**Palm-sized infrared battle quadcopter**

**Who and why**
- Players aged about 10 and up who duel indoors, steering from a phone.
- Our brand sells online. The craft must survive parcel handling, and a crash should end in a spare part, not a return.

**Play**
- Shoots forward by infrared; senses hits from front and rear.
- Lights show status and hits.
- Holds its height and place over the floor by itself.
- Bluetooth control at 15 m indoors.

**Flight**
- 3.7 V supply, 9 W mean power, 0.11 h (6.6 minutes) per charge.
- The battery charges off the craft.
- Full thrust at least 1.4 times the weight.
- Lifts a later 4 g camera accessory once parts not needed for flight are taken off.

**Size and mass**
- Within 150 x 150 mm in plan and 35 mm in height, over everything.
- No more than 50 g ready to fly.

**Knocks and care**
- Flies on after a 1 m drop on a hard floor.
- Bumping a wall side-on must not bring the blades against it.
- Battery and propellers change by hand. A worn motor changes with a screwdriver only.
- Indoor use, 5 to 35 °C, dry or humid.

**Rules**
- EN 71-1 and EN 62115 for toys; UN 38.3 for shipping the battery.

**Making it**
- 50,000 a year.
- The maker is a plastic toy moulder with hand assembly.
- No soldering on the final line.
- No mould with more than three side actions.

The designer's answer:

**What has to be lifted, and for how long**

I aim for a nominal 37 g without blade protection. My estimate with protection fitted is 41.5 g, of which four motors take 11.3 g and the battery 8 g. I size lift on 41.5 g, so each rotor carries 10.4 g in hover.

The flight needs 9 W x 0.11 h = 0.99 Wh. A 300 mAh lithium polymer cell holds 3.7 V x 0.3 Ah = 1.11 Wh, which leaves about a tenth for sag, cold and ageing.

Flight hardly loads the structure: 16 g of thrust is 0.16 N. Crashes set the sizes. A 1 m drop brings 0.0415 x 9.81 x 1 = 0.4 J, possibly on to one corner.

**Four 50 mm rotors, driven directly**

The motors stand 68 mm apart in a square. With 50 mm propellers and their protection the craft measures 135 mm each way. I could fill the 150 mm with 65 mm propellers, which would cut the ideal hover power by about 23%, since it goes with 1/diameter. But they would want slower shafts, so a pinion, a gear and a second shaft at each corner, and neighbouring discs would pass 3 mm apart. Gears that chip in a crash come back as returns. I keep the propeller on the motor shaft.

Each motor is a brushed coreless type, 7 x 16.5 mm with a 1 mm shaft. These figures are estimates until a rotor is measured:

- Hover: 19,500 rpm, 0.47 mN m, 0.8 A.
- Full throttle: 24,300 rpm, 0.73 mN m, 1.2 A, 16 g of thrust.

Full throttle needs 1.2 A x 1.04 ohm + 0.71 mN m/A x 2,545 rad/s = 3.05 V, so a 3.7 V cell has 0.65 V left for the bridges, for sag and for a warm winding's higher resistance. Whether that lasts to the end of a charge has to be measured. Four rotors give 64 g, or 64/41.5 = 1.54 times the weight. The current limit of 1.35 A gives about 0.85 mN m at the shaft after friction, and 5.4 A for all four. With the regulator's 0.5 A and the lights that makes 5.9 A, within the pack's 6 A. Two sintered sleeves in the motor carry the shaft.

One diagonal pair turns clockwise, the other anticlockwise. Speed differences alone steer the craft.

**A board that is also the wiring**

Loose wires from a small central board would mean laying eight long leads in the arms by hand, and wiring the lights there as well. Instead the main board is a cross of 0.8 mm FR4. Its 4.4 mm fingers run through the tubular arms into the motor pods. Each motor has two short leads and a keyed plug, whose socket hangs under the finger's tip. No motor lead crosses the hull.

The body therefore splits level with the arms' axis, 14.7 mm above the floor. Lower and upper frame are PC-ABS with 1 mm walls. Spigots of 3.1 mm pass through 3.3 mm holes in the board, and four 1.4 x 5 screws clamp it between the posts.

Six RGB lights sit on this board, two behind the eyes and four in the arms, where slots let them show. The infrared emitter and a photodiode look forward from cradles in the lower frame; a second receiver looks out through a window in the tail. A small board on two headers points a flow sensor and a height sensor at the floor. A gyroscope, which isn't in the model yet, and a barometer complete the set. The antenna is a bent quarter-wave wire in the space under the canopy.

**Pods that open with one screw**

Gluing the motors in would be quickest, but then a worn motor takes its housing with it. Each pod is a nylon housing above and a nylon cap below, closed round the end of the arm. The housing's screw boss is a 2.7 mm dowel through the arm's neck and the board's finger. Two hooks and one screw hold the cap.

Three ribs on a 6.84 mm circle grip the 7 mm can. The motor's torque asks only 0.85 mN m / 3.5 mm = 0.24 N at the can's surface, so the bite is set by nylon that swells and softens in humid rooms. The price is a push of about 40 N to fit a motor in dry nylon, an estimate to be tested. A TPE ring above and a TPE foot below hold the motor endwise and soften its buzz.

**Keeping blades off the walls**

A full ring round every rotor would take about 840 mm of band. Two guards that follow only the outer sides, and join across nose and tail, take about 490 mm and save some 1.3 g. Their nylon band is 0.9 mm thick and 3.9 mm tall, and leaves about 6 mm to the blade tips. Keyed collars round the pod caps take the knocks, and sprung pins hold each guard so that it pulls off by hand.

If the bands ended past the corners, they would leave gaps of about 45 mm at nose and tail, where a child's finger could reach the blades, and each free end would give way at an estimated 2 to 3 N. So they run on and join: an upright bead on one guard's end sits in a slot on the other's. The slot is open above and below, so either guard still pulls off alone. The bands cross at least 6 mm above the infrared parts' line of sight. Some 85 mm of band and the two joints add 0.5 g, which leaves 64/41.5 = 1.54 times the weight; the stiffness of these spans has to be tested.

**A battery that slides in from behind**

A tray under the belly would need a door and a latch. I slide the pack in from the rear and leave its last 11 mm outside the bay for the fingers. An off-centre lid makes it enter one way only. A pawl moulded into the bay's roof drops 0.6 mm into a notch. I estimate 6 N to pull it out, or 6 / (0.008 x 9.81) = 76 times the pack's weight. A 1 m drop on the tail beats that if the craft stops within 1000 / 76 = 13 mm, so the notch needs a steeper ramp or the pack a second catch.

Two gold-plated bronze leaves connect it. Pushing the pack in switches the craft on, so it has to travel in the parcel outside the craft. The bought pack has a closed hard case, which leaves the cell 0.6 mm to swell, and a protection circuit.

**A canopy without screws**

The ABS canopy hooks a toe under a bar in the nose, swings down through 10 degrees and clicks into the deck with two hooks. Lifting the fin frees it. A camera accessory can use the same catches, but must clear the antenna.

**Moulds and order of assembly**

At 50,000 a year all the hard plastic and TPE pieces that we make are injection moulded, with draft on the deep walls. The canopy needs the most side actions: two slides and a lifter.

1. Solder both boards into one unit on the bench and test it.
2. Lower it on to the spigots, close the upper frame and drive four screws.
3. Set a housing on each arm. Push the motor up with its plug, latch the cap and drive its screw.
4. Fit the canopy, with its lens already staked in, then guards, propellers and battery.

For a new motor, the guard and propeller come off by hand, then one screw and the cap.

**Check against the brief**

- Plan 150 x 150 mm: met, 135 x 135 mm over the guards.
- Height 35 mm: met, 29.1 mm at the propeller hubs.
- Mass 50 g: met by estimate, 41.5 g with guards.
- 9 W for 0.11 h at 3.7 V: not shown. What the cell yields at 2.4 A and 5 °C has to be measured; if it is under 0.99 Wh, the pack and its bay must grow. Flight time to be tested.
- Charging off the craft: missed as yet. The pack slides out, but the model has no dock to charge it in. The dock's slot, its contacts for the pack's two sunk pads and a charger for one 300 mAh cell have to be worked out.
- Thrust 1.4 times the weight: 1.54 by estimate, to be tested.
- Camera accessory: without guards the blades would be bare to a child, so only the canopy may come off. Even with the canopy's weight counted in, 64 / (41.5 + 4) = 1.41. That passes by under 1% on estimates, so the rotors' thrust has to be measured first.
- Infrared to front and rear, lights: provided; shooting range to be tested.
- Holding height and place: sensors provided, to be tested.
- Bluetooth at 15 m: to be tested. The antenna's match must be tuned on the first lot.
- 1 m drop and parcel handling: to be tested. The pack's catch, which a drop on the tail can overcome, is one weak spot. The bands' spans across nose and tail are the other: with no help from the joint, each end takes only 3 N x 6 mm / 2 = 0.009 J of the 0.4 J before it touches the blades. The joint can't be expected to make up so much, so the spans need a thicker band or a strut of their own. What they then take joined is to be tested.
- Blades off a wall side-on: the guards reach 8 mm past the tips; how far they give in a bump is to be tested. The joined bands close nose and tail too.
- Changes by hand, and a motor by screwdriver: laid out for it; the force to pull off a propeller and to drive out a tight motor is to be tested.
- 5 to 35 °C, dry or humid: to be tested, above all the grip on the motors.
- EN 71-1, EN 62115, UN 38.3: to be tested.
- No soldering on the line: met for the boards, which are soldered on the bench. The motors must be ordered with their plugs already soldered on.
- Three side actions at most: met. The guards' bead and slot are upright and free themselves as the mould opens, so each guard has only its two headed pins to free. The guards must stay two mouldings, since a single ring would have four.

design.py (build123d, millimetres) builds the pieces and their assembly, and ends with product, the parts list, where each made piece names the folder of its shop programs. Its other words: bodies: what moves as one, the first standing still; joins: how the copies of a body hold; joints: a tree, each at 0 in the pose drawn; holds_by: the pair that keeps a setting, or hand, or load; flexible: thin and springy; stops: copies that meet at the end of a range; followers: pushed along until they touch; cables: drawn only; order: each copy with the way it comes from, and how far; show: about six seconds of the product at work; set: formed after fitting; comes_out: pulls right out; bends: pressed aside as the other moves; limbs: a latch, tab or flap that bends as part of its piece; yearly: how many are made in a year; spec: the ratings, loads, sizes and flows of such a product; turn: leaves its place by turning; drives: what moves each axis; tools: tool points with their payload; balances: it walks, flies, swims or balances. Part 1 of 2:

FILE: design.py
"""Palm-sized infrared battle quadcopter. The nose points to -y; the craft's left side is +x."""

import functools
import math

from build123d import *


# ---- Layout
MOTOR_PITCH = 68
REACH = MOTOR_PITCH / math.sqrt(2)  # centre to a motor
ARMS = {"front left": -45, "rear left": 45, "rear right": 135, "front right": 225}
SPLIT = 14.7  # the arms' axis, where frames and pods part
WALL, POD_WALL = 1, 0.95
PLAY = 0.1  # of a moulded fit
DRAFT = 1

# ---- Hull. Outline at the split from nose to tail: x, y, radius of the shoulder
HULL = [(0, -22.5, 1.6), (3.4, -22, 1.6), (6.4, -20.7, 1.6), (8.8, -19.1, 1.6), (11.4, -18.3, 1.6), (13.7, -16.4, 1.7), (15, -13, 1.8), (15.4, -9, 2),
        (15.1, -5, 2.1), (14.2, -1.5, 2.2), (13, 1.4, 2.2), (12.5, 3.7, 2.4), (13, 7, 3), (13.4, 11, 3.2), (13.2, 15, 3.2), (11.8, 18.5, 3.2), (8.6, 20.5, 3),
        (4.3, 21.1, 2.6), (0, 21.2, 2.6)]
HULL_LEAN = 0.035
RIM = [(-32, 14.4), (-26, 16.5), (-19, 19), (-14, 20.5), (-9, 21.6), (-2, 22.7), (4, 23.4), (11, 24), (20, 24.3), (34, 24.3)]  # y, z of the canopy's seat
SEAT_DEPTH = 0.2
BELLY_Z, BELLY_R = 9, 2.8
NUB_AT, NUB_D, NUB_Z = (12.4, 4.9), 1.6, (12.8, 16)

# ---- Arms
ARM_R = 3.9
STUB = 11  # motor axis to the seam round the arm
ARM_END = REACH - STUB
BLENDS = {"front left": 2.5, "rear left": 4}
VENT_W, VENT_PITCH, VENTS, VENT_FIRST = 1, 2, 4, 13.8
VENT_SILL = {1: (1.1, 1.9), -1: (1.6, 0.9)}  # upper and lower rows: off the arm's middle, off the split
PRY_NOTCH = (1, 0.3, 0.4)  # in each side of the arm, at the seam: long, high, deep
NECK_R, NECK_L, NECK_FLAT, NECK_ROOT, END_WALL = ARM_R - POD_WALL, 4.9, 2, 0.3, 2  # the arm's end inside the pod; its flat lies so far under the split

# ---- Battery and bay
CELL_W, CELL_L, CELL_T, CELL_R, PROTECTION_L = 20, 27, 6.5, 0.8, 2.5  # a 652030 pouch cell with its protection folded on the end
CASE_WALL, CASE_FRONT, CASE_VENT_D, SWELL, PACK_LEAD_IN = 0.4, 0.7, 0.8, 0.6, 0.6  # the pack's hard case, whose raised lid leaves the cell room to swell
LID_X = (-7.7, 9.2)  # off centre, so that the pack enters one way only
PACK_W, PACK_T, PACK_L = CELL_W + 2 * CASE_WALL, CELL_T + 2 * CASE_WALL, CASE_FRONT + PROTECTION_L + CELL_L + CASE_WALL
PACK_Y, PACK_Z = -10.6, 4.2  # its front face and underside
PACK_TOP = PACK_Z + PACK_T + SWELL
PACK_PLAY, MOUTH = 0.15, 0.5  # in the bay; the lead-in at its mouths
DETENT_W, DETENT_L, DETENT_DEPTH, DETENT_ANGLE, DETENT_CREST = 4, 1.6, 0.6, 50, 1.3  # the notch in the lid; its ramp starts so far behind the front
PAWL_W, PAWL_ROOT_W, PAWL_ROOT_Y = 3, 8, 3.3  # the spring in the bay's roof, whose tooth drops into that notch
PAWL_TIP_Y = PACK_Y + DETENT_CREST + DETENT_DEPTH / math.tan(math.radians(DETENT_ANGLE))
BAY_W, BAY_FRONT, BAY_REAR, BAY_Z, BAY_R = 23.8, -11.9, 8.6, 3, 1.2
BAY_WINDOW_W, BAY_WINDOW_TOP = 12, 8.4
BAY_SLIT_X, BAY_SLIT_W, BAY_SLIT_Z = 9.5, 1, (4.9, 7.4)
SLIDE_DRAFT = 0.5
FLOOR_Z, CHIN_Z = 11.9, 10.35  # top of the floor beside the battery, and of the one under the nose
HUMP = [(11.9, FLOOR_Z), (10.1, 13.5)]  # the floor over the battery: x, z
FLOOR_WINDOW_W, FLOOR_WINDOW_FRONT = 15.4, -8.9

# ---- Canopy. Crest: y, z. Flank: y, half width, edge radius, fall of the roof
FACE_R, FACE_Y, FACE_HALF, FACE_BACK, BROW_R = 12.4, -10.1, 8.8, -14, 2.2
CREST = [(-26, 21), (-21.5, 23.4), (-17, 25), (-10, 26.8), (-5, 27.5), (0, 27.8), (8, 27.7), (16, 27.6), (28, 27.7)]
FLANK = [(-6, 12.2, 1.9, 0.13), (-2, 11.8, 1.6, 0.15), (2, 11, 1.3, 0.19), (6, 9.8, 1, 0.24), (10, 8.3, 0.9, 0.3), (14, 6.7, 0.8, 0.34),
         (18, 5.1, 0.7, 0.34), (22, 3.4, 0.6, 0.3), (25.2, 2.1, 0.5, 0.25)]
ROOF_CAMBER, CANOPY_LEAN = 0.008, 0.04
TAIL_CUT = [(22, 24.2), (25.4, 26.4)]  # the fin's underside: y, z
EYE = [(3.2, 0.3, 0.8), (3.4, 2.2, 0.4), (11.3, 7.1, 0.1), (8.4, 1.9, 9), (5.5, -0.9, 1.8)]  # x, up the brow, corner radius
BROW = Plane((0, 0, 0), x_dir=(1, 0, 0), z_dir=(0, -1, 1))  # the eyes look along its normal
EYE_DEPTH, LENS_T, BRIDGE_Z, LENS_BACK = 23, 1.2, 20.9, -13
STAKE_Y, STAKE_D, STAKE_Z, STAKE_HEAD = -15.6, 1.4, 22.8, (2.6, 0.4)
NOSE_Y = FACE_Y - FACE_R
NOTCH_W, NOTCH_Z = 2, 10.3
TONGUE_W, TONGUE_T, TONGUE_Z = 1.1, 0.9, 10.8
CATCH_Z, TOE, SWING = 11.7, 0.6, 10  # the tongue's toe goes under its bar with the canopy tilted by so many degrees, and is never bent
CLIP_AT, CLIP_W, CLIP_T, CLIP_Z, BARB = (6.6, 5), 2, 0.9, 17.9, 0.35  # two hooks through the deck: their outer face, rear edge and catch
CLIP_TIP, CLIP_LEAN, WAY_LEAN = 1.2, 14, 28  # their length under the catch; the front edge of each, and of its way, leans for that swing

# ---- Screws 1.4 x 5 and their posts
SCREW_D, SCREW_L, SCREW_HEAD = 1.4, 5, (2.7, 1.16)
PILOT_D, CLEAR_D, WELL_D = 1.1, 1.55, 3
POSTS = [(side * x, y) for x, y in ((4.2, -11), (4.4, 12.5)) for side in (1, -1)]
POST_D, SPIGOT_D, SPIGOT_TOP, WELL_Z = 4.2, 3.1, 17, 18.4
DECK_T, DECK_WINDOW, DECK_WINDOW_Y = 1.2, (7.4, 17.4), 0.3
TAIL_WINDOW, TAIL_WALL_Y = (4, 4), 19.6  # for the rear game receiver

# ---- Pod: +x points away from the hull. Barrel: radius, z
POD_FOOT, POD_WAIST, POD_MID, POD_TOP = (4.8, 3), (5.8, SPLIT), (5.5, 19), (4.8, 23.3)
POD_EDGE, STUB_BLEND = 0.7, 0.5
CAP_BORE = (3.95, 4.55)  # at the floor and at the split
FLUTE_ARC, FLUTE_FLOOR, FLUTE_TOP, FLUTES = 22, (4.7, 5.3), 14.3, (0, 45, 90, 135, 225, 270, 315)
DUCT = [(3.5, 5.5, 1.9, 1.8), (SPLIT, 6.4, 2.9, 1.05)]  # on the cap's arm side: z, reach, half width, corner radius
LEAD_WAY = [(4.5, 4.6, 0.95, 0.9), (10.2, 5.4, 1.9, 0.7)]  # inside it, up to the ledge under the motor's plug
PLUG_POCKET = [(10.2, 5.95, 2.2, 0.15), (SPLIT, 6, 2.3, 0.15)]
PLUG_BOX = [(9.6, 6.55, 2.85, 0.9), (SPLIT, 6.65, 2.95, 0.9)]  # the wall round it, under the arm and flush in the guard's collar
BOSS_X, BOSS_R, BOSS_Z, BOSS_FLARE = 6.8, 1.9, (SPLIT, 18.8), 1.4
LEDGE_R, LEDGE_Z, LEDGE_W = 6.2, 18, 5.2
LATCH_Z, LATCH_W, LATCH_H = 18.7, 2.6, 1
HOOK_R, HOOK_W, HOOK_BARB = (3.95, 4.5), 2.5, 0.35
RIB_D, RIBS = 1.6, (0, 135, 225)
HOUSING_BITE, CAP_BITE = 0.08, 0.03  # the housing's ribs grip the can even when the nylon is damp and warm; the cap's only centre it
POD_SCREW_X, POD_SCREW_Z, DOWEL_D = -8.5, 12, 2.7  # the screw's boss is a dowel through the arm's neck
RING_D, RING_BORE, RING_TOP, RING_FLANGE_D = 6.2, 4.4, 23.6, 6.9
FOOT_D = 4.6
FOOT_NECK_D, FOOT_FLANGE, FOOT_PAD_D, FOOT_SQUEEZE = 3.6, (6.4, 0.5), 2, 0.25

# ---- Coreless motor 7 x 16.5, the longest that the pod takes, with a 1 mm shaft
CAN_D, CAN_L, CAN_WALL, MOTOR_Z = 7, 16.5, 0.35, 5.3
SHAFT_D, SHAFT_TOP = 1, 22
TUBE_D, TUBE_BORE, TUBE_Z, MOTOR_BOSS = 2.4, 1.8, 5, 0.8
SLEEVE_L, MAGNET_D, MAGNET_L = 1.5, 4.9, 10.5
COIL_D, COIL_BORE, COIL_Z, COIL_L = 6, 5.2, 3.4, 12
PLUG_L, COMMUTATOR_D, TERMINAL_AT = 2.6, 1.6, (-0.8, 1.7)

# ---- Propeller. Blade: radius, chord in plan, height of its middle, rise to the leading edge, thickness
HUB_D, HUB_Z = 3.6, (23.3, 29.1)
HUB_BORE, HUB_RELIEF, HUB_BORE_TOP = 0.95, 1.2, MOTOR_Z + SHAFT_TOP  # three crush lands on a 0.95 circle grip the 1 mm shaft, whose end is the stop
BLADE = [(0.8, 3, 25.9, 2.6, 0.8), (4, 4.9, 25.9, 2.7, 0.7), (8, 6.7, 25.9, 2.6, 0.7), (12, 7.5, 25.9, 2.3, 0.65), (16, 7.3, 25.9, 1.9, 0.6),
         (20, 6.2, 26, 1.3, 0.6), (25, 3.6, 26.1, 0.6, 0.6)]  # no thinner than nylon fills
CUFF_R, CUFF_CHORD, CUFF_STEP = 3.3, 0.8, 0.15  # the raised root of each blade: radius, share of the chord, height
BLADE_TIP_R, BLADE_SECTIONS = 3, 13
BLADE_CAMBER = 0.04
BLADE_ANGLES = {"front left": 43, "rear left": -43, "rear right": 43, "front right": -44}

# ---- Guard
GUARD_R, GUARD_WAIST_R, GUARD_END = 33.3, 16, 110
BAND, BAND_T = [(-1.8, 23.6), (-0.9, 25.1), (-0.5, 26.6)], 0.9  # its middle line: off the outer radius, z
BAND_ENDS = (2.8, 1.5)  # x of the band's ends at nose and tail, inside the joint's shoulder and slot
BEAD_D, BEAD_NECK_W, BEAD_Z, SHOULDER_X, SHOULDER_W = 2, 1, (23, 27.2), (2.2, 3.4), 2.6  # the joint of the two guards
STRUT_ANGLES, STRUT_T = (0, 70), 0.9
STRUT_TOP = [(6, 13.4), (17.3, 13.4), (23.3, 16.6), (32.6, 26.4)]
STRUT_BOTTOM = [(6, 10), (15.3, 10), (24.9, 15.5), (32, 24.4)]
COLLAR_Z, COLLAR_T, COLLAR_KEYS = (8.6, 13.4), 0.8, (45, 90, 270, 315)
GUSSET_X, GUSSET_W = (6, 7.4), (3, 1.2)  # where a strut meets its collar: from and to, width at the top and at the bottom
LUG_R, LUG_Z, PIN_HEAD_X, PIN_HEAD_D, PIN_TOP = 1.8, (9.4, 13.9), 6.9, 1.6, 19.7
PIN_X, PIN_D, PIN_RAMP, PIN_HOLE_X, PIN_HOLE_D = 6.75, 1.2, 0.25, 6.5, 1.8  # the pin springs 0.3 inward until its head is past the boss

BOARD_T, BOARD_NOSE_R, FINGER_W, FINGER_HOLE_D = 0.8, 10, 4.4, 3
FINGER_TIP = [(-10.9, FINGER_W / 2), (-9.9, 2.75), (-7.1, 2.75), (-3.75, 2.1)]  # it runs through the neck, round the dowel, into the pod: x from the motor, half width
ARM_LIGHT, EYE_LIGHT, LIGHT_SIZE = 32.1, (4.2, -16), (2.2, 2, 0.84)
BOARD_HALF_W, BOARD_TAIL, BOARD_CORNER_R, BOARD_HOLE_D = 10.3, 18.8, 0.8, 3.3
STRIP_PITCH, STRIP_PIN_D, STRIP_HOLE_D = 1.27, 0.45, 0.65  # pin and socket strips of 1.27 mm pitch
SOCKET_X, SOCKET_SIZE, SOCKET_WAYS = -4.75, (2.2, 4.2, 2.2), (0, STRIP_PITCH)  # three ways; the third is blanked as a key
PLUG_PIN_L, PLUG_CUP_L = 2, 1
LAMP_AT, LAMP_D, LAMP_FLANGE, LAMP_L = (11.1, -15, 12.5), 3, (3.8, 1), 5.2  # T-1 package; the place of its flange's back
LAMP_LEAD_Y, LAMP_PITCH, LAMP_HOLE_D, LAMP_TAB = -13.7, 2.54, 0.8, 1.1
RECEIVER_AT, RECEIVER_SIZE = (0, 16.6), (4, 3, 2.2)
BARO_AT, BARO_SIZE, FOAM_SIZE, FOAM_R, FOAM_SEAT_Z = (8.2, -4.5), (2, 2.5, 0.95), (4, 4, 4), 0.8, 20.1
CONTACT_AT, CONTACT_W, CONTACT_T, CONTACT_TAIL, CONTACT_SLOT = (5.8, 3), 2.8, 0.25, 2.2, (2.5, 1)
CONTACT_LEAF, CONTACT_TIP, CONTACT_R, CONTACT_BENDS, CONTACT_PROUD = 8.3, 1.2, 0.75, (81, 39), 0.5
CONTACT_HEEL_W = 1.4  # the leaf tapers to this, so that it finds the battery's sunk pad at either side of the pack's play
PAD_Y, PAD_Z, PAD_SIZE = -7.2, PACK_TOP - 0.1, (3.2, 5.6, 0.1)
ANTENNA_AT, ANTENNA_D, ANTENNA_HOLE_D, ANTENNA_R = (-2.4, -7.3), 0.6, 0.8, 1
ANTENNA_LEGS = (9.5, 11.5, 4.8, 5)  # up from the board, back, across and forward: a quarter wave at 2.44 GHz
HEADER_AT, HEADER_SIZE, HEADER_WAYS = (6.8, -14.9), (2.1, 2.54, 1.5), (("+3V0", "GND"), ("SDA", "SCL"))  # two of them carry the belly board
BELLY_BOARD, BELLY_BOARD_Y, BELLY_BOARD_Z = (16, 6.8), -16.6, SPLIT - HEADER_SIZE[2] - BOARD_T
FLOW_AT, FLOW_SIZE, FLOW_LENS = (2.3, -16.5), (4, 4, 1.2), (2.4, 1.9)
RANGE_AT, RANGE_SIZE, RANGE_WINDOW = (-2.4, -16.7), (2.4, 4.4, 1), (2.4, 5)
LEAD_D = 0.5

BOTTOM = (Align.CENTER, Align.CENTER, Align.MIN)


# ---- Helpers
def on_curve(table, at):
    """The value at a place on a smooth curve through a table of (place, value)."""
    last = len(table) - 1
    k = min(max(sum(place <= at for place, _ in table) - 1, 0), last - 1)

    def slope(i):
        (a, p), (b, q) = table[max(i - 1, 0)], table[min(i + 1, last)]
        return (q - p) / (b - a)

    (a, p), (b, q) = table[k], table[k + 1]
    t, h = (at - a) / (b - a), b - a
    return (1 + 2 * t) * (1 - t) ** 2 * p + t * (1 - t) ** 2 * h * slope(k) + t * t * (3 - 2 * t) * q + t * t * (t - 1) * h * slope(k + 1)


def block(x, y, z):
    """A box between two values on each axis."""
    (x0, x1), (y0, y1), (z0, z1) = sorted(x), sorted(y), sorted(z)
    return Solid.make_box(x1 - x0, y1 - y0, z1 - z0, Plane((x0, y0, z0)))


def drafted(x, y, z):
    """A box that stands on its lower z and narrows upward by the draft."""
    with BuildPart() as body:
        extrude(block(x, y, z).faces().sort_by(Axis.Z)[0], z[1] - z[0], dir=(0, 0, 1), taper=DRAFT)
    return body.part


def post(at, d, z0, z1, draft=0.0):
    """An upright round of diameter d at z0, which narrows toward z1 by the draft."""
    base = Plane((*at, z0), x_dir=(1, 0, 0), z_dir=(0, 0, z1 - z0))
    high = abs(z1 - z0)
    return Solid.make_cone(d / 2, d / 2 - high * math.tan(math.radians(draft)), high, base) if draft else Solid.make_cylinder(d / 2, high, base)


def turned(profile, arc=360, middle=180):
    """A profile of (radius, z), revolved through an arc about its middle direction."""
    with BuildPart() as body:
        with BuildSketch(Plane.XZ.rotated((0, 0, middle - arc / 2))):
            with BuildLine():
                Polyline(profile, close=True)
            make_face()
        revolve(revolution_arc=arc)
    return body.part


def on_arms(shape):
    """Copies of a shape that is drawn along +x, one on each arm."""
    return [shape.rotate(Axis.Z, angle) for angle in ARMS.values()]


def both(at):
    return [at, (-at[0], *at[1:])]


def beyond_split(side, past=0.0):
    """All that lies above (1) or below (-1) the split."""
    return block((-90, 90), (-90, 90), (SPLIT - side * past, SPLIT + side * 40))


# ---- Skins
@functools.cache
def airframe(side, inset=0.0):
    """The hull with its four blended arms, above (1) or below (-1) the split. With an inset, the room inside."""
    outline = Edge.make_spline([(x, y) for x, y, _ in HULL] + [(-x, y) for x, y, _ in HULL[-2:0:-1]], periodic=True)
    shoulders = [(y, r) for _, y, r in HULL]

    def level(p):
        return Vector(p.X, p.Y, on_curve(RIM, p.Y) + SEAT_DEPTH - inset if side > 0 else BELLY_Z + inset)

    def section(step):
        edge, tangent = outline.position_at(step / 80 % 1), outline.tangent_at(step / 80 % 1)
        spine = Vector(-2, 0.62 * edge.Y)
        way = (edge - spine).normalized()
        slant = 1 / way.dot(Vector(tangent.Y, -tangent.X))
        r = (on_curve(shoulders, edge.Y) if side > 0 else BELLY_R) - inset

        def flank(z):
            return edge - way * (slant * (inset + HULL_LEAN * side * (z - SPLIT))) + Vector(0, 0, z)

        corner, foot, heel = level(flank(level(edge).Z)), flank(SPLIT - side * 10), spine + way
        a, b, base = level(corner - way * (r * slant)), flank(corner.Z - side * r), heel + Vector(0, 0, foot.Z)
        crown = Edge.make_spline([level(heel + (a - heel) * (k / 4)) for k in range(5)], parameters=list(range(5))) if side > 0 else Edge.make_line(level(heel), a)
        return Wire([crown, Edge.make_bezier(a, corner, b), Edge.make_line(b, foot), Edge.make_line(foot, base), Edge.make_line(base, level(heel))])

    with BuildPart() as body:
        add(Solid.make_loft([section(step) for step in range(-2, 43)]))
        split(bisect_by=Plane.YZ)
        for arm, blend in BLENDS.items():
            way = Vector(1, 0).rotate(Axis.Z, ARMS[arm])
            with BuildSketch(Plane(way * (ARM_END - inset) + Vector(0, 0, SPLIT), x_dir=(0, 0, -side), z_dir=-way)):
                Circle(ARM_R - inset)
            extrude(amount=ARM_END - 12)
            fillet(body.edges(Select.NEW).filter_by(GeomType.BSPLINE), blend + inset)
        add(beyond_split(side, inset), mode=Mode.INTERSECT)
        mirror(about=Plane.YZ)
    return body.part


@functools.cache
def mask(inset=0.0):
    """The canopy's outer body: a round face, a creased roof and a fin. With an inset, the room inside."""
    cuts = []
    for angle in range(-90, 1, 10):
        way = Vector(1, 0).rotate(Axis.Z, angle)
        cuts.append((Vector(-2, FACE_Y), way, 2 * way.X + math.sqrt(FACE_R**2 - 4 * way.Y**2) - inset, SPLIT + 7 * way.X**4, BROW_R, FLANK[0][3]))
    for before, (y, half, r, fall), after in zip(FLANK[:1] + FLANK, FLANK, FLANK[1:] + FLANK[-1:]):
        slant = math.hypot(1, (after[1] - before[1]) / (after[0] - before[0]))
        cuts.append((Vector(-2, y - inset * (y == after[0])), Vector(1, 0), half + 2 - inset * slant, on_curve(RIM, y), r, fall))

    def section(start, way, reach, height, r, fall):
        def roof(s):
            p = start + way * s
            return Vector(p.X, p.Y, on_curve(CREST, p.Y) - fall * p.X - ROOF_CAMBER * p.X**2 - 1.05 * inset)

        def flank(z):
            return start + way * (reach - CANOPY_LEAN * (z - height)) + Vector(0, 0, z)

        corner, cut = reach - CANOPY_LEAN * (roof(reach).Z - height), max(r - 0.8 * inset, 0.25)
        a, b, foot = roof(corner - cut), flank(roof(corner).Z - cut), flank(SPLIT - 2 - inset)
        heel = start + way + Vector(0, 0, foot.Z)
        top = Edge.make_spline([roof(1 + (corner - cut - 1) * k / 4) for k in range(5)], parameters=list(range(5)))
        return Wire([top, Edge.make_bezier(a, flank(roof(corner).Z), b), Edge.make_line(b, foot), Edge.make_line(foot, heel), Edge.make_line(heel, roof(1))])

    with BuildPart() as body:
        add(Solid.make_loft([section(*cut) for cut in cuts]))
        split(bisect_by=Plane.YZ)
        mirror(about=Plane.YZ)
    return body.part


@functools.cache
def above_seat(lift=0.0, half=17):
    """All that lies above the curved seat of the canopy."""
    (front, low), (rear, high) = RIM[0], RIM[-1]
    with BuildPart() as body:
        with BuildSketch(Plane.YZ):
            with BuildLine():
                Spline([(y, on_curve(RIM, y) + lift) for y in range(front, rear + 1, 3)])
                Polyline((rear, high + lift), (rear, 40), (front, 40), (front, low + lift))
            make_face()
        extrude(amount=half, both=True)
    return body.part


# ---- Frames
def vents(side):
    """The slots of one half of the arms."""
    off, sill = VENT_SILL[side]
    with BuildPart() as slots:
        with BuildSketch(Plane.XY.offset(SPLIT + side * sill)):
            with Locations((REACH - VENT_FIRST - VENT_PITCH * (VENTS - 1) / 2, 0)):
                with GridLocations(VENT_PITCH, 2 * off + ARM_R, VENTS, 2):
                    SlotOverall(ARM_R, VENT_W, rotation=90)
        extrude(amount=side * ARM_R)
    return [slot for row in on_arms(slots.part) for slot in row.solids()]


def neck_body(side, start, end, root):
    """One half of the neck's shape, from x = start to end: round, with a flat underneath and a chamfered root."""
    with BuildPart() as body:
        with BuildSketch(Plane.XY.offset(SPLIT)):
            Polygon((start, 0), (end, 0), (end, NECK_R), (start + root, NECK_R), (start, NECK_R + root), align=None)
        revolve(axis=Axis((0, 0, SPLIT), (1, 0, 0)))
        add(block((start, end), (-ARM_R, ARM_R), (SPLIT, SPLIT + ARM_R if side > 0 else SPLIT - NECK_FLAT)), mode=Mode.INTERSECT)
    return body.part


def necks(side):
    """One half of the end wall and the neck of each arm. The pod closes round both halves, and its dowel pins them."""
    with BuildPart() as neck:
        add(neck_body(side, ARM_END, ARM_END + NECK_L, NECK_ROOT))
        chamfer(neck.faces().sort_by(Axis.X)[-1].edges().filter_by(GeomType.CIRCLE), 0.25)
        with BuildSketch(Plane.YZ.offset(ARM_END)):
            with Locations((0, SPLIT)):
                Circle(ARM_R - WALL / 2)
        extrude(amount=-END_WALL)
        add(beyond_split(side), mode=Mode.INTERSECT)
        add(post((REACH + POD_SCREW_X, 0), DOWEL_D + PLAY, SPLIT - NECK_FLAT, SPLIT + ARM_R, -DRAFT / 2), mode=Mode.SUBTRACT)
    return on_arms(neck.part)


def finger_ways():
    """The main board's fingers pass through the end walls, and lie between the halves of the necks."""
    half, z = FINGER_W / 2 + PLAY, (SPLIT - 1, SPLIT + BOARD_T)
    return on_arms(block((ARM_END - END_WALL - 0.2, ARM_END), (-half, half), z) + block((ARM_END, ARM_END + NECK_L), (-ARM_R, ARM_R), z))


def pry_notches():
    long, high, deep = PRY_NOTCH
    return [notch for side in (1, -1) for notch in on_arms(block((ARM_END - long, ARM_END + 0.1), (side * (ARM_R - deep), side * (ARM_R + 1)), (SPLIT - high, SPLIT + 1)))]


def tail_wall(side):
    """The flat, drafted inside of the tail."""
    return block((-12, 12), (TAIL_WALL_Y, 30), (0, 30)).rotate(Axis((0, TAIL_WALL_Y, SPLIT), (1, 0, 0)), side * DRAFT)


def nubs(side):
    """The half of the nub on each flank that lies on one side of the split."""
    with BuildPart() as body:
        add([post(at, NUB_D, SPLIT, NUB_Z[side > 0], 3) for at in both(NUB_AT)])
        fillet(body.edges().filter_by(GeomType.CIRCLE).group_by(Axis.Z)[-(side > 0)], 0.4)
    return body.part


def pack_section(play=0.0, under=0.0):
    """The battery's case seen from the front, grown by clearances; its underside lies on the x axis."""
    left, right = LID_X
    with BuildSketch() as section:
        with Locations((0, -under)):
            RectangleRounded(PACK_W + 2 * play, PACK_T + play + under, CELL_R + CASE_WALL, align=(Align.CENTER, Align.MIN))
        with Locations((left - play, PACK_T / 2)):
            Rectangle(right - left + 2 * play, PACK_T / 2 + SWELL + play, align=(Align.MIN, Align.MIN))
    return section.sketch


def across_pack(y):
    """The plane of that section at y. Its normal points forward."""
    return Plane.XZ.offset(-y).shift_origin((0, y, PACK_Z))


def pawl_tooth():
    """The pawl's tooth, with its lead-in; it is drawn on to the bay's front, and cut off at the pawl's tip."""
    low, high = PACK_TOP - DETENT_DEPTH, PACK_TOP + 2 * PACK_PLAY
    with BuildPart() as tooth:
        with BuildSketch(Plane.YZ):
            Polygon((PACK_Y, low), (PAWL_TIP_Y + 0.3, low), (PAWL_TIP_Y + 1.6, high), (PACK_Y, high), align=None)
        extrude(amount=PAWL_W / 2, both=True)
    return tooth.part


def tunnel(length=45):
    """The battery's way in, with lead-ins at the tail and on the bay's floor, and the bay's front window and corner slits."""
    flare, floor = HULL[-4][1] - MOUTH, PACK_Z - PLAY / 2 - (BAY_REAR - PACK_Y) * math.tan(math.radians(SLIDE_DRAFT))
    end = PACK_Y + length
    with BuildPart() as way:
        with BuildSketch(across_pack(PACK_Y)):
            add(pack_section(PACK_PLAY, PLAY / 2))
        extrude(amount=-length, taper=-SLIDE_DRAFT)
        with BuildSketch(Plane.XY.offset(PACK_Z + CELL_R)):
            side = [(PACK_W / 2, flare - 1), (PACK_W / 2 + 2 * MOUTH, flare + 1), (PACK_W / 2 + 3 * MOUTH, end)]
            Polygon(*side, *[(-x, y) for x, y in side[::-1]], align=None)
        extrude(amount=PACK_T - CELL_R - MOUTH)
        with BuildSketch(Plane.YZ):
            Polygon((BAY_REAR - 2 * MOUTH, floor + 0.1), (BAY_REAR + 0.1, floor - MOUTH), (end, floor - 2 * MOUTH), (end, floor + 0.1), align=None)
        extrude(amount=PACK_W / 2 - CELL_R, both=True)
        add(pawl_tooth(), mode=Mode.SUBTRACT)
        add(block((-BAY_WINDOW_W / 2, BAY_WINDOW_W / 2), (BAY_FRONT - 0.3, PACK_Y), (PACK_Z - PLAY / 2, BAY_WINDOW_TOP)))
        add([block((x - BAY_SLIT_W / 2, x + BAY_SLIT_W / 2), (BAY_FRONT - 0.3, PACK_Y), BAY_SLIT_Z) for x in (BAY_SLIT_X, -BAY_SLIT_X)])
    return way.part


CATCH_Y = NOSE_Y + TONGUE_T + 2 * PLAY  # front of the bar that the tongue's toe hooks under


def nose_notch(front=-26):
    """The notch for the canopy's tongue, and the window under its bar."""
    with BuildPart() as notch:
        with BuildSketch(Plane.XZ.offset(-front)):
            with Locations((0, NOTCH_Z)):
                Rectangle(NOTCH_W, SPLIT - NOTCH_Z, align=(Align.CENTER, Align.MIN))
            fillet(vertices().group_by(Axis.Y)[0], 0.5)
        extrude(amount=front - CATCH_Y - WALL)
        add(block((-2, 2), (CATCH_Y, CATCH_Y + 2), (CATCH_Z, SPLIT + 1)), mode=Mode.SUBTRACT)
    return notch.part


def floor_openings():
    """The sensors' windows under the nose, and the window round the pawl, through which the contacts reach the battery."""
    (x, y), (w, l) = RANGE_AT, RANGE_WINDOW
    windows = [post(FLOW_AT, FLOW_LENS[0] + 0.6, BELLY_Z - 0.5, CHIN_Z + 0.1), block((x - w / 2, x + w / 2), (y - l / 2, y + l / 2), (BELLY_Z - 0.5, CHIN_Z + 0.1))]
    side = [(PAWL_W / 2 + PLAY, PACK_Y), (PAWL_W / 2 + 1.2, FLOOR_WINDOW_FRONT), (FLOOR_WINDOW_W / 2, FLOOR_WINDOW_FRONT), (FLOOR_WINDOW_W / 2, PAWL_ROOT_Y),
            (PAWL_ROOT_W / 2, PAWL_ROOT_Y), (PAWL_W / 2, PAWL_TIP_Y + 1.6), (PAWL_W / 2, PAWL_TIP_Y)]
    with BuildPart() as hatch:
        with BuildSketch(Plane.XY.offset(HUMP[1][1] + 0.1)):
            Polygon(*side, *[(-x, y) for x, y in side[::-1]], align=None)
            fillet(vertices().group_by(Axis.Y)[-1], 0.6)
        extrude(amount=PACK_TOP - DETENT_DEPTH - HUMP[1][1] - 0.2)
    return [*windows, hatch.part]


def lamp_cradles():
    """Slots that open to the split, with a pocket for the flange: the lamps come down into them on the main board."""
    x, y, z = LAMP_AT
    d, t = LAMP_FLANGE
    with BuildPart() as cradles:
        for wide, length in ((LAMP_D, LAMP_L), (d + 2 * PLAY, -t - 1)):
            with BuildSketch(Plane.XZ.offset(t + PLAY - y)):
                with Locations((x, z + 2), (-x, z + 2)):
                    SlotCenterToCenter(4, wide + 2 * PLAY, rotation=90)
            extrude(amount=length)
    return cradles.part


@functools.cache
def lower_room():
    """The hollow of the lower frame, round its floor, the lamps' seats and the tongue's bar."""
    x, y, _ = LAMP_AT
    with BuildPart() as room:
        add(airframe(-1, WALL))
        add([block((-30, 30), (BAY_FRONT + PLAY, 30), (0, FLOOR_Z)), block((-30, 30), (-30, 0), (0, CHIN_Z)), tail_wall(-1)], mode=Mode.SUBTRACT)
        with BuildSketch(Plane.XZ.offset(-BAY_FRONT - PLAY)):
            Polygon(*HUMP, *[(-across, z) for across, z in HUMP[::-1]], align=None)
        extrude(amount=-40, mode=Mode.SUBTRACT)
        add([drafted((side * (x - 2.7), side * (x + 2.7)), (y - LAMP_FLANGE[1] - 2 * PLAY, y - 5), (BELLY_Z, SPLIT - 0.1)) for side in (1, -1)], mode=Mode.SUBTRACT)
        add(drafted((-NOTCH_W / 2 - WALL - 0.1, NOTCH_W / 2 + WALL + 0.1), (NOSE_Y, CATCH_Y + WALL), (BELLY_Z, SPLIT)), mode=Mode.SUBTRACT)
    return room.part


def make_lower_frame():
    """The pawl in the bay's roof lifts 0.6 at under 1% strain, and holds the 8 g battery with about 6 N."""
    with BuildPart() as bay:
        with BuildSketch(Plane.XY.offset(FLOOR_Z - 0.5)):
            with Locations((0, BAY_FRONT - 0.1)):
                Rectangle(BAY_W, BAY_REAR - BAY_FRONT + 0.2, align=(Align.CENTER, Align.MIN))
            fillet(vertices().group_by(Axis.Y)[0], BAY_R)
        extrude(amount=BAY_Z - FLOOR_Z + 0.5, taper=DRAFT)
        fillet(bay.faces().sort_by(Axis.Z)[0].edges().sort_by(Axis.Y)[:-1], 0.7)
    with BuildPart() as spigots:  # they locate the main board and the upper frame
        add([post(at, SPIGOT_D, SPLIT, SPIGOT_TOP, DRAFT) for at in POSTS])
        chamfer(spigots.edges().group_by(Axis.Z)[-1], 0.4)
    with BuildPart() as frame:
        add(airframe(-1))
        add([bay.part, nubs(-1)])
        add(lower_room(), mode=Mode.SUBTRACT)
        add(necks(-1))
        add([*vents(-1), *pry_notches()], mode=Mode.SUBTRACT)
        add([post(at, POST_D, BELLY_Z + WALL / 2, SPLIT, DRAFT) for at in POSTS] + [spigots.part])
        add([post(at, PILOT_D + 0.04, SPIGOT_TOP, WELL_Z - SCREW_L - 0.5, DRAFT / 2 + 0.1) for at in POSTS], mode=Mode.SUBTRACT)
        add([tunnel(), *floor_openings()], mode=Mode.SUBTRACT)
        add([nose_notch(), lamp_cradles()], mode=Mode.SUBTRACT)
    return frame.part


def deck_openings():
    """The window in the deck, the opening behind the face and the window in the tail."""
    (w, l), (tail_w, tail_h) = DECK_WINDOW, TAIL_WINDOW
    with BuildPart() as deck:
        with BuildSketch(Plane.XY.offset(SPLIT + 5)):
            with Locations((0, DECK_WINDOW_Y)):
                RectangleRounded(w, l, 1.5)
        extrude(amount=10)
    with BuildPart() as nose:
        with BuildSketch(Plane.XY.offset(SPLIT - 1)):
            with Locations((0, FACE_BACK)):
                Rectangle(2 * FACE_HALF + 0.1, 12, align=(Align.CENTER, Align.MAX))
        extrude(amount=12, taper=-DRAFT)
    return [deck.part, nose.part, block((-tail_w / 2, tail_w / 2), (TAIL_WALL_Y - 0.4, HULL[-1][1] + 0.5), (SPLIT - 1, SPLIT + tail_h))]


CLIP_SILL = on_curve(RIM, CLIP_AT[1] - CLIP_W) - 0.45  # where the hooks thicken


def clip_front(z):
    """The y of a hook's front edge at a height."""
    return CLIP_AT[1] - CLIP_W - (z - CLIP_Z + CLIP_TIP) * math.tan(math.radians(CLIP_LEAN))


def clip_ways(wall=0.0, low=CLIP_Z - 0.2):
    """The ways of the canopy's hooks, with room to spring inward and to swing, and a lead-in; with a wall, their sleeves."""
    x, y = CLIP_AT
    inner, outer, rear = x - CLIP_T - BARB - PLAY - wall, x + PLAY / 2 + wall, y + PLAY + wall

    def front(z):
        return clip_front(CLIP_Z) - PLAY - wall - (z - CLIP_Z) * math.tan(math.radians(WAY_LEAN))

    with BuildPart() as way:
        for z in (low, 26):
            draft = (z - CLIP_Z) * math.tan(math.radians(DRAFT / 2 + 0.1))
            with BuildSketch(Plane((inner - draft, front(z), z))):
                Rectangle(outer - inner + 2 * draft, rear + draft - front(z), align=(Align.MIN, Align.MIN))
        loft()
        if not wall:
            with BuildSketch(Plane.XZ.offset(-rear)):
                Polygon((x - 0.5, CLIP_SILL - 1.3), (x + BARB + PLAY, CLIP_SILL - PLAY), (x + BARB + PLAY, 26), (x - 0.5, 26), align=None)
            extrude(amount=rear - front(CLIP_SILL - 1.3))
    return [way.part, way.part.mirror(Plane.YZ)]


def wells():
    """The screws' wells, which are cored from above."""
    return [post(at, WELL_D, WELL_Z, 26, -0.5) for at in POSTS]


def make_upper_frame():
    with BuildPart() as room:
        add(airframe(1, WALL))
        add(above_seat(-DECK_T), mode=Mode.SUBTRACT)
        add(tail_wall(1), mode=Mode.SUBTRACT)
    with BuildPart() as frame:
        add(airframe(1))
        add(nubs(1))
        add(mask(-0.1) & above_seat(), mode=Mode.SUBTRACT)
        add(room.part, mode=Mode.SUBTRACT)
        add(necks(1))
        # Screw wells that press on the main board, sleeves for the canopy's hooks and a seat for the barometer's foam
        bosses = [post(at, WELL_D + 2 * WALL, SPLIT + BOARD_T, 26, -0.5) for at in POSTS] + clip_ways(WALL + 0.1, CLIP_Z) + [post(BARO_AT, FOAM_SIZE[0] + 0.4, FOAM_SEAT_Z, 26, -DRAFT)]
        add([boss - above_seat(-WALL / 2) for boss in bosses])
        add(wells() + [post(at, CLEAR_D, SPLIT, WELL_Z) for at in POSTS] + [post(at, SPIGOT_D + PLAY, SPLIT, SPIGOT_TOP + 2 * PLAY, DRAFT / 2) for at in POSTS], mode=Mode.SUBTRACT)
        add(clip_ways(), mode=Mode.SUBTRACT)
        add([*deck_openings(), *vents(1), *finger_ways()], mode=Mode.SUBTRACT)
        # Tabs of the rim close the slots over the lamps
        rim = Sketch(frame.faces().filter_by(Plane.XY).group_by(Axis.Z)[0])
        for x, y, z in both(LAMP_AT):
            extrude(rim & block((x - LAMP_D / 2, x + LAMP_D / 2), (y - LAMP_L, y), (z, SPLIT + 1)), LAMP_TAB, dir=(0, 0, -1))
            add(Solid.make_cylinder(LAMP_D / 2 + PLAY, LAMP_L, Plane((x, y, z), z_dir=(0, -1, 0))), mode=Mode.SUBTRACT)
    return frame.part


# ---- Canopy
def eyes(grow=0.0):
    """The prisms of both eyes, square to the brow."""
    with BuildPart() as prisms:
        with BuildSketch(BROW.offset(EYE_DEPTH)):
            Polygon(*[corner[:2] for corner in EYE[::-1]], align=None)
            for x, v, r in EYE:
                fillet(vertices().sort_by_distance((x, v, 0))[0], r)
            if grow:
                offset(amount=grow)
            mirror(about=Plane.YZ)
        extrude(amount=12)
    return prisms.part


def under_canopy():
    """What is cut from the canopy's body below its rim, its face and its fin."""
    with BuildPart() as cut:
        add(block((-24, 24), (-31, 33), (0, 30)))
        add(above_seat(half=25), mode=Mode.SUBTRACT)
        add(block((-FACE_HALF, FACE_HALF), (-32, FACE_BACK - 2), (SPLIT, 30)), mode=Mode.SUBTRACT)
        with BuildSketch(Plane.YZ):
            Polygon((TAIL_CUT[0][0], 20), (TAIL_CUT[1][0], 20), *TAIL_CUT[::-1], align=None)
        extrude(amount=6, both=True)
    return cut.part


def make_canopy(staked=True):
    """It goes on toe first and swings down until its hooks click, at 1% strain. Their barbs slope both ways, so that lifting the fin frees them."""
    head_d, head_t = STAKE_HEAD
    front, back, toe = NOSE_Y + PLAY, CATCH_Y - PLAY, CATCH_Y + TOE
    (x, y), sill, tip = CLIP_AT, CLIP_SILL, CLIP_Z - CLIP_TIP
    with BuildPart() as clips:
        with BuildSketch(Plane.XZ.offset(-y)):
            Polygon((x - CLIP_T, 30), (x - CLIP_T, tip), (x - 0.2, tip), (x + BARB, CLIP_Z - 0.45), (x + BARB, CLIP_Z - 0.3), (x, CLIP_Z), (x, sill),
                    (x + BARB, sill), (x + BARB, 30), align=None)
            mirror(about=Plane.YZ)
        extrude(amount=y - clip_front(30))
        with BuildSketch(Plane.YZ):
            Polygon((clip_front(tip), tip), (y - 0.15, tip), (y, 30), (clip_front(30), 30), align=None)
        extrude(amount=x + BARB, both=True, mode=Mode.INTERSECT)
    with BuildPart() as canopy:
        add(mask())
        add(mask(WALL), mode=Mode.SUBTRACT)
        add(under_canopy(), mode=Mode.SUBTRACT)
        add(eyes(PLAY), mode=Mode.SUBTRACT)
        # Tongue
        with BuildSketch(Plane.YZ):
            Polygon((front, SPLIT), (front + 0.1, TONGUE_Z), (toe - 0.3, TONGUE_Z), (toe, TONGUE_Z + 0.3), (toe, CATCH_Z - 0.25), (back, CATCH_Z - PLAY / 2), (back, SPLIT), align=None)
        extrude(amount=TONGUE_W / 2, both=True)
        # Hooks for the deck, and the stud for the lens
        add(clips.part & mask(WALL / 2))
        add(post((0, STAKE_Y), STAKE_D, STAKE_Z, on_curve(CREST, STAKE_Y) - 0.6))
        add(post((0, STAKE_Y), head_d, STAKE_Z, STAKE_Z - head_t) if staked else post((0, STAKE_Y), STAKE_D, STAKE_Z, STAKE_Z - head_t * (head_d / STAKE_D) ** 2))
    return canopy.part


def make_eye_lens():
    with BuildPart() as bridge:
        with BuildSketch(Plane.XY.offset(BRIDGE_Z)):
            Polygon((-4.4, -19.9), (4.4, -19.9), (9.4, -14.6), (9.4, LENS_BACK), (-9.4, LENS_BACK), (-9.4, -14.6), align=None)
        extrude(amount=8)
        add(mask(WALL + PLAY), mode=Mode.INTERSECT)
    with BuildPart() as lens:
        add(eyes() & mask())
        add(bridge.part)
        add(mask(WALL + LENS_T) - post((0, STAKE_Y), STAKE_HEAD[0] + 1, STAKE_Z, 30), mode=Mode.SUBTRACT)
        add([block((-15, 15), (LENS_BACK, 0), (0, 30)), *[block((side * (FACE_HALF - 0.2), side * 15), (-25, 0), (0, BRIDGE_Z)) for side in (1, -1)]], mode=Mode.SUBTRACT)
        # The slot lets the stud pass as the lens slides into the eyes
        with BuildSketch(Plane.XY.offset(SPLIT)):
            with Locations((0, STAKE_Y - 1.3)):
                SlotCenterToCenter(2.6, STAKE_D + 0.1, rotation=90)
        extrude(amount=15, mode=Mode.SUBTRACT)
    return lens.part


# ---- Pods
LIP_Z = POD_TOP[1] - POD_WALL
CAP_FLOOR = POD_FOOT[1] + POD_WALL


def cap_r(z):
    """The outer radius of the pod's cap."""
    return POD_FOOT[0] + (POD_WAIST[0] - POD_FOOT[0]) * (z - POD_FOOT[1]) / (SPLIT - POD_FOOT[1])


def flute_r(z):
    return FLUTE_FLOOR[0] + (FLUTE_FLOOR[1] - FLUTE_FLOOR[0]) * (z - POD_FOOT[1]) / (SPLIT - POD_FOOT[1])


def duct(rows, off=0.0):
    """A body on the arm side of the cap, through rows of (z, reach, half width, corner radius), grown by an offset."""
    with BuildPart() as body:
        for z, reach, half, r in rows:
            with BuildSketch(Plane((-reach - off, 0, z))):
                RectangleRounded(reach + off, 2 * (half + off), r + off, align=(Align.MIN, Align.CENTER))
        loft(ruled=True)
    return body.part


def stub(side):
    """One half of the pod's stub of arm."""
    with BuildPart() as body:
        with BuildSketch(Plane.YZ.offset(-STUB)):
            with Locations((0, SPLIT)):
                Circle(ARM_R)
        extrude(amount=STUB - 3)
        add(beyond_split(side), mode=Mode.INTERSECT)
    return body.part


def neck_seat(side, end):
    """One half of the bore that grips the arm's neck."""
    return neck_body(side, -STUB, end, NECK_ROOT + PLAY / 2)


def motor_ribs(bite, floor, grip, mouth):
    """Three round crush ribs that bite the can so deep at the height of their grip, and open toward the mouth."""
    d = RIB_D + 2 * abs(grip - floor) * math.tan(math.radians(DRAFT / 2 + 0.1))
    return [post(((CAN_D + RIB_D) / 2 - bite, 0), d, floor, mouth, DRAFT / 2 + 0.1).rotate(Axis.Z, angle) for angle in RIBS]


def latch_windows():
    return [block((-LATCH_W / 2, LATCH_W / 2), (side * 4, side * 7), (LATCH_Z, LATCH_Z + LATCH_H)) for side in (1, -1)]


def make_motor_housing():
    with BuildPart() as room:
        with BuildSketch(Plane.XZ):
            with BuildLine():
                mouth, lip = (POD_WAIST[0] - POD_WALL, SPLIT), (POD_TOP[0] - POD_WALL + 0.15, LIP_Z)
                ThreePointArc(mouth, (POD_MID[0] - POD_WALL, POD_MID[1]), lip)
                Polyline(lip, (0, LIP_Z), (0, SPLIT), mouth)
            make_face()
        revolve()
        add(neck_seat(1, -3))
        add(motor_ribs(HOUSING_BITE, LIP_Z + 0.1, LIP_Z - 1.5, SPLIT - 0.1), mode=Mode.SUBTRACT)
    with BuildPart() as dowel:
        add(post((POD_SCREW_X, 0), DOWEL_D, SPLIT - NECK_FLAT, SPLIT + NECK_R + 0.3, -DRAFT / 2))
        chamfer(dowel.edges().sort_by(Axis.Z)[0], 0.2)
    with BuildPart() as boss:
        for z, r in zip(BOSS_Z, (BOSS_R + 0.1, BOSS_R)):
            with BuildSketch(Plane.XY.offset(z)):
                with BuildLine():
                    root, wing = (BOSS_X - 0.4, r), (BOSS_X - 0.4 - 1.8 * BOSS_FLARE, r + BOSS_FLARE)
                    CenterArc((BOSS_X, 0), r, 0, 90)
                    Line((BOSS_X, r), root)
                    TangentArc(root, wing, tangent=(-1, 0))
                    Line(wing, (wing[0], 0))
                    mirror(about=Plane.XZ)
                make_face()
        loft()
    with BuildPart() as housing:
        with BuildSketch(Plane.XZ):
            with BuildLine():
                ThreePointArc(POD_WAIST, POD_MID, POD_TOP)
                Polyline(POD_TOP, (0, POD_TOP[1]), (0, SPLIT), POD_WAIST)
            make_face()
            fillet(vertices().sort_by_distance((*POD_TOP, 0))[0], POD_EDGE)
        revolve()
        add(stub(1))
        fillet(housing.edges(Select.NEW).filter_by(GeomType.BSPLINE), STUB_BLEND)
        add(boss.part)
        ledge = turned([(5, LEDGE_Z), (LEDGE_R, LEDGE_Z), (LEDGE_R - 0.1, LEDGE_Z + 0.5), (5, LATCH_Z + 0.9)])
        add(ledge & block((-LEDGE_W / 2, LEDGE_W / 2), (-7, 7), (SPLIT, LIP_Z)))
        add(room.part, mode=Mode.SUBTRACT)
        add([post((0, 0), RING_D + PLAY, LIP_Z - 1, POD_TOP[1]), post((PIN_HOLE_X, 0), PIN_HOLE_D, *BOSS_Z), post((PIN_HOLE_X, 0), PIN_HOLE_D + 0.4, SPLIT, SPLIT + 0.5, 25), *latch_windows()], mode=Mode.SUBTRACT)
        add(dowel.part)
        add(post((POD_SCREW_X, 0), PILOT_D, POD_SCREW_Z, POD_SCREW_Z + SCREW_L + 0.5), mode=Mode.SUBTRACT)
    return housing.part


def flutes(angles, z0, z1, play=0.0):
    """The grooves of the cap; with play, the keys of a guard's collar."""
    profile = [(flute_r(z0) + play, z0), (cap_r(z0) + 0.3, z0), (cap_r(z1) + 0.3, z1), (flute_r(z1) + play, z1)]
    return [turned(profile, FLUTE_ARC - 25 * play, angle) for angle in angles]


def make_pod_cap():
    inner, outer = HOOK_R
    top = LATCH_Z + LATCH_H - 0.1
    barb = POD_MID[0] - POD_WALL + HOOK_BARB
    hook = [(inner - 0.3, CAP_FLOOR), (inner + 0.2, CAP_FLOOR), (outer + 0.25, SPLIT), (outer, LATCH_Z + PLAY), (barb, LATCH_Z + PLAY), (barb, LATCH_Z + 0.3), (outer - 0.1, top), (inner, top)]
    with BuildPart() as hooks:
        add([turned(hook, 60, angle) for angle in (90, 270)])
        with BuildSketch(Plane.XY.offset(CAP_FLOOR)):
            Rectangle(HOOK_W, 12)
        extrude(amount=top - CAP_FLOOR, taper=DRAFT / 2 + 0.1, mode=Mode.INTERSECT)
    with BuildPart() as room:
        add(turned([(0, CAP_FLOOR), (CAP_BORE[0], CAP_FLOOR), (CAP_BORE[1], SPLIT), (0, SPLIT)]))
        add([duct(LEAD_WAY), duct(PLUG_POCKET)])
        add(motor_ribs(CAP_BITE, CAP_FLOOR - 0.1, MOTOR_Z + 1, SPLIT + 0.1), mode=Mode.SUBTRACT)
    with BuildPart() as cap:
        with BuildSketch(Plane.XZ):
            Polygon((0, POD_FOOT[1]), POD_FOOT, POD_WAIST, (0, SPLIT), align=None)
            fillet(vertices().sort_by_distance((*POD_FOOT, 0))[0], POD_EDGE)
        revolve()
        # The outer flute runs through the rim, to let the guard's pin pass
        add(flutes(FLUTES[:1], POD_FOOT[1], SPLIT) + flutes(FLUTES[1:], POD_FOOT[1], FLUTE_TOP), mode=Mode.SUBTRACT)
        add([stub(-1), duct(DUCT), duct(PLUG_BOX)])
        add([room.part, neck_seat(-1, NECK_L + 2 * PLAY - STUB)], mode=Mode.SUBTRACT)
        add(hooks.part)
        add(post((0, 0), FOOT_NECK_D + PLAY, POD_FOOT[1], CAP_FLOOR), mode=Mode.SUBTRACT)
        add([post((POD_SCREW_X, 0), WELL_D - PLAY, POD_SCREW_Z, POD_FOOT[1], -DRAFT / 2 - 0.1), post((POD_SCREW_X, 0), CLEAR_D, POD_SCREW_Z, SPLIT)], mode=Mode.SUBTRACT)
    return cap.part

def make_motor_ring():
    can_top = MOTOR_Z + CAN_L
    with BuildPart() as ring:
        with BuildSketch(Plane.XZ):
            Polygon((RING_BORE / 2, can_top), (RING_FLANGE_D / 2, can_top), (RING_FLANGE_D / 2, LIP_Z), (RING_D / 2, LIP_Z), (RING_D / 2, RING_TOP), (RING_BORE / 2, RING_TOP), align=None)
            fillet(vertices().group_by(Axis.Y)[-1], 0.35)
        revolve()
    return ring.part


def make_foot():
    """Its shoulder takes a landing into the cap's floor; its pad presses the motor up against the ring."""
    flange_d, flange_t = FOOT_FLANGE
    r = FOOT_D / 2
    with BuildPart() as foot:
        with BuildSketch(Plane.XZ):
            with BuildLine():
                RadiusArc((0, 0), (r, r), -r)
                Polyline((r, r), (r, POD_FOOT[1]), (FOOT_NECK_D / 2, POD_FOOT[1]), (FOOT_NECK_D / 2, CAP_FLOOR), (flange_d / 2, CAP_FLOOR), (flange_d / 2, CAP_FLOOR + flange_t), (FOOT_PAD_D / 2 + 0.2, CAP_FLOOR + flange_t),
                         (FOOT_PAD_D / 2, MOTOR_Z + FOOT_SQUEEZE), (0, MOTOR_Z + FOOT_SQUEEZE), (0, 0))
            make_face()
        revolve()
    return foot.part


# ---- Propellers
def blade_line(r, hand):
    """Trailing edge, middle and leading edge of the blade at a radius, as (y, z); and its upright thickness."""
    chord, z, rise, t = (on_curve([(row[0], row[k]) for row in BLADE], r) for k in range(1, 5))
    return [(-hand * chord / 2, z - rise / 2), (0, z + BLADE_CAMBER * chord), (hand * chord / 2, z + rise / 2)], t * math.hypot(1, rise / chord)


def blade_stations():
    root, tip = BLADE[0][0], BLADE[-1][0]
    return [root + (tip - root) * k / (BLADE_SECTIONS - 1) for k in range(BLADE_SECTIONS)]


def propeller(hand):
    """hand 1 turns anticlockwise seen from above, -1 clockwise."""
    def section(r, width=1.0, lift=0.0):
        line, t = blade_line(r, hand)
        upper, lower = (Edge.make_spline([(r, y, z + lift + side * t * share) for (y, z), share in zip(line, (0.33, 0.55, 0.36))], parameters=[0, 1, 2]).trim(0.5 - width / 2, 0.5 + width / 2)
                        for side in (1, -1))
        return Wire([upper, Edge.make_line(upper @ 1, lower @ 1), lower, Edge.make_line(lower @ 0, upper @ 0)])

    tip = BLADE[-1][0]
    with BuildPart() as blade:
        add(Solid.make_loft([section(r) for r in blade_stations()]))
        with BuildSketch():
            SlotOverall(2 * tip - 0.1, 2 * BLADE_TIP_R)
            Rectangle(2 * (tip - BLADE_TIP_R / 2), 10)
        extrude(amount=HUB_Z[1], mode=Mode.INTERSECT)
    with BuildPart() as cuff:
        add(Solid.make_loft([section(r, CUFF_CHORD, CUFF_STEP) for r in (HUB_D / 4, HUB_D / 2 + 0.4, CUFF_R + 0.2)]))
        add(post((0, 0), 2 * CUFF_R, *HUB_Z), mode=Mode.INTERSECT)
    r, (low, high) = HUB_D / 2, HUB_Z
    with BuildPart() as rotor:
        with BuildSketch(Plane.XZ.rotated((0, 0, 90))):
            with BuildLine():
                Polyline((0, high), (0, low), (r, low), (r, high - r))
                RadiusArc((r, high - r), (0, high), -r)
            make_face()
        revolve()
        for part in (blade.part, cuff.part):
            add([part, part.rotate(Axis.Z, 180)])
        with BuildSketch(Plane.XY.offset(low)):
            Circle(HUB_RELIEF / 2)
            RegularPolygon(HUB_BORE / 2, 3, major_radius=False, mode=Mode.INTERSECT)
        extrude(amount=HUB_BORE_TOP - low, mode=Mode.SUBTRACT)
        add(post((0, 0), HUB_RELIEF + 0.4, low, low + 0.4, 45), mode=Mode.SUBTRACT)
    return rotor.part


def make_propeller_ccw():
    return propeller(1)


def make_propeller_cw():
    return propeller(-1)


# ---- Guard
GUARD_PODS = [Pos(MOTOR_PITCH / 2, side * MOTOR_PITCH / 2) for side in (-1, 1)]


SPAN_R = MOTOR_PITCH / 2 / math.sin(math.radians(GUARD_END - 90)) - GUARD_R  # the band's shallow arcs across nose and tail
SPAN_Y = MOTOR_PITCH / 2 + (GUARD_R + SPAN_R) * math.cos(math.radians(GUARD_END - 90))
BEAD_Y = SPAN_Y - SPAN_R + (BAND[0][0] + BAND[-1][0]) / 2
NOSE_END, TAIL_END = (math.degrees(math.asin(x / SPAN_R)) for x in BAND_ENDS)


def guard_path():
    """The band in plan: an arc round each motor, the waist between them, and a shallow arc to the joint at nose and tail."""
    half, bow = MOTOR_PITCH / 2, GUARD_END - 90
    turn = math.degrees(math.asin(half / (GUARD_R + GUARD_WAIST_R)))
    waist = half + (GUARD_R + GUARD_WAIST_R) * math.cos(math.radians(turn))
    with BuildLine() as path:
        CenterArc((0, -SPAN_Y), SPAN_R, 90 - NOSE_END, NOSE_END - bow)
        CenterArc((half, -half), GUARD_R, -GUARD_END, GUARD_END + turn)
        CenterArc((waist, 0), GUARD_WAIST_R, 180 + turn, -2 * turn)
        CenterArc((half, half), GUARD_R, -turn, GUARD_END + turn)
        CenterArc((0, SPAN_Y), SPAN_R, bow - 90, TAIL_END - bow)
    return path.wire()


def guard_section_plane():
    """The upright plane at the band's front end; its x points outward."""
    way = Vector(1, 0).rotate(Axis.Z, -90 - NOSE_END)
    return Plane(Vector(0, -SPAN_Y) - way * SPAN_R, x_dir=way, z_dir=way.cross(Vector(0, 0, 1)))


def collar_body(off, z0, z1):
    """The cap's barrel and duct, grown by an offset."""
    return turned([(0, z0), (cap_r(z0) + off, z0), (cap_r(z1) + off, z1), (0, z1)]) + (duct(DUCT, off) & block((-9, 9), (-9, 9), (z0, z1)))


def collar_scallop():
    """The collar's room for the arm and the plug's box; a strap under them closes the ring."""
    (low, *_), (*_, half, _) = PLUG_BOX
    notch = [block((-9, end), (-wide, wide), (low - PLAY, SPLIT)) for end, wide in ((-3, half + PLAY), (-5, ARM_R + 1))]
    return Solid.make_cylinder(ARM_R + PLAY, 6, Plane((-3, 0, SPLIT), z_dir=(-1, 0, 0))).fuse(*notch)


def make_guard():
    """Keyed collars round the caps take a knock; the pins bend at 2% strain, and their heads slope, so that it pulls off by hand. A bead at its nose end and a slot at its tail end join it to the other guard."""
    low, high = COLLAR_Z
    with BuildPart() as strut:
        with BuildSketch(Plane.XZ):
            with BuildLine():
                for root, knee, bend, tip in (STRUT_TOP, STRUT_BOTTOM):
                    Line(root, knee)
                    Spline(knee, bend, tangents=[(1, 0), Vector(tip) - Vector(bend)])
                    Line(bend, tip)
                Line(STRUT_TOP[0], STRUT_BOTTOM[0])
                Line(STRUT_TOP[-1], STRUT_BOTTOM[-1])
            make_face()
        extrude(amount=STRUT_T / 2, both=True)
    with BuildPart() as gusset:
        for (_, z), wide, tip in zip((STRUT_TOP[0], STRUT_BOTTOM[0]), GUSSET_W, (GUSSET_X[1], GUSSET_X[1] - 0.8)):
            with BuildSketch(Plane.XY.offset(z)):
                Polygon((GUSSET_X[0], -wide / 2), (tip, -STRUT_T / 4), (tip, STRUT_T / 4), (GUSSET_X[0], wide / 2), align=None)
        loft(ruled=True)
    with BuildPart() as collar:
        add(collar_body(PLAY + COLLAR_T, low, high))
        add([post((BOSS_X, 0), 2 * LUG_R, high, z, 2) for z in LUG_Z])
        add(collar_body(PLAY, low - 1, SPLIT + 1), mode=Mode.SUBTRACT)
        add(flutes(COLLAR_KEYS, low, high, PLAY))
        add(collar_scallop(), mode=Mode.SUBTRACT)
    with BuildPart() as pin:
        for x, d, z in ((PIN_X, PIN_D, BOSS_Z[1]), (PIN_HEAD_X, PIN_HEAD_D, BOSS_Z[1] + PIN_RAMP)):
            with BuildSketch(Plane((x, 0, z))):
                Circle(d / 2)
        loft()
        add([post((PIN_X, 0), PIN_D, LUG_Z[1], BOSS_Z[1]), post((PIN_HEAD_X, 0), PIN_HEAD_D, BOSS_Z[1] + PIN_RAMP, PIN_TOP)])
        fillet(pin.edges().sort_by(Axis.Z)[-1], 0.5)
    with BuildPart() as joint:
        mouth = BEAD_NECK_W / 2 + PLAY
        add(post((0, BEAD_Y), BEAD_D + 2 * (PLAY + BAND_T), *BEAD_Z))
        add([post((0, BEAD_Y), BEAD_D + 2 * PLAY, *BEAD_Z), block((-BEAD_D - 1, 0), (BEAD_Y - mouth, BEAD_Y + mouth), BEAD_Z)], mode=Mode.SUBTRACT)
        add([post((0, -BEAD_Y), BEAD_D, *BEAD_Z), block((0, BAND_ENDS[0]), (-BEAD_Y - BEAD_NECK_W / 2, -BEAD_Y + BEAD_NECK_W / 2), BEAD_Z),
             block(SHOULDER_X, (-BEAD_Y - SHOULDER_W / 2, -BEAD_Y + SHOULDER_W / 2), BEAD_Z)])
    with BuildPart() as guard:
        with BuildSketch(guard_section_plane()):
            with BuildLine(mode=Mode.PRIVATE) as middle:
                ThreePointArc(*BAND)
            SlotArc(middle.wire(), BAND_T)
        sweep(path=guard_path())
        add(joint.part)
        for place, side in zip(GUARD_PODS, (-1, 1)):
            add([place * Rot(0, 0, side * angle) * part for angle in STRUT_ANGLES for part in (strut.part, gusset.part)] + [place * Rot(0, 0, side * 45) * part for part in (collar.part, pin.part)])
    return guard.part


# ---- Boards and contacts
def along_arm(arm, r, across=0.0):
    """The plan place at a distance along an arm, and to its left."""
    return tuple(Vector(r, across).rotate(Axis.Z, ARMS[arm]))[:2]
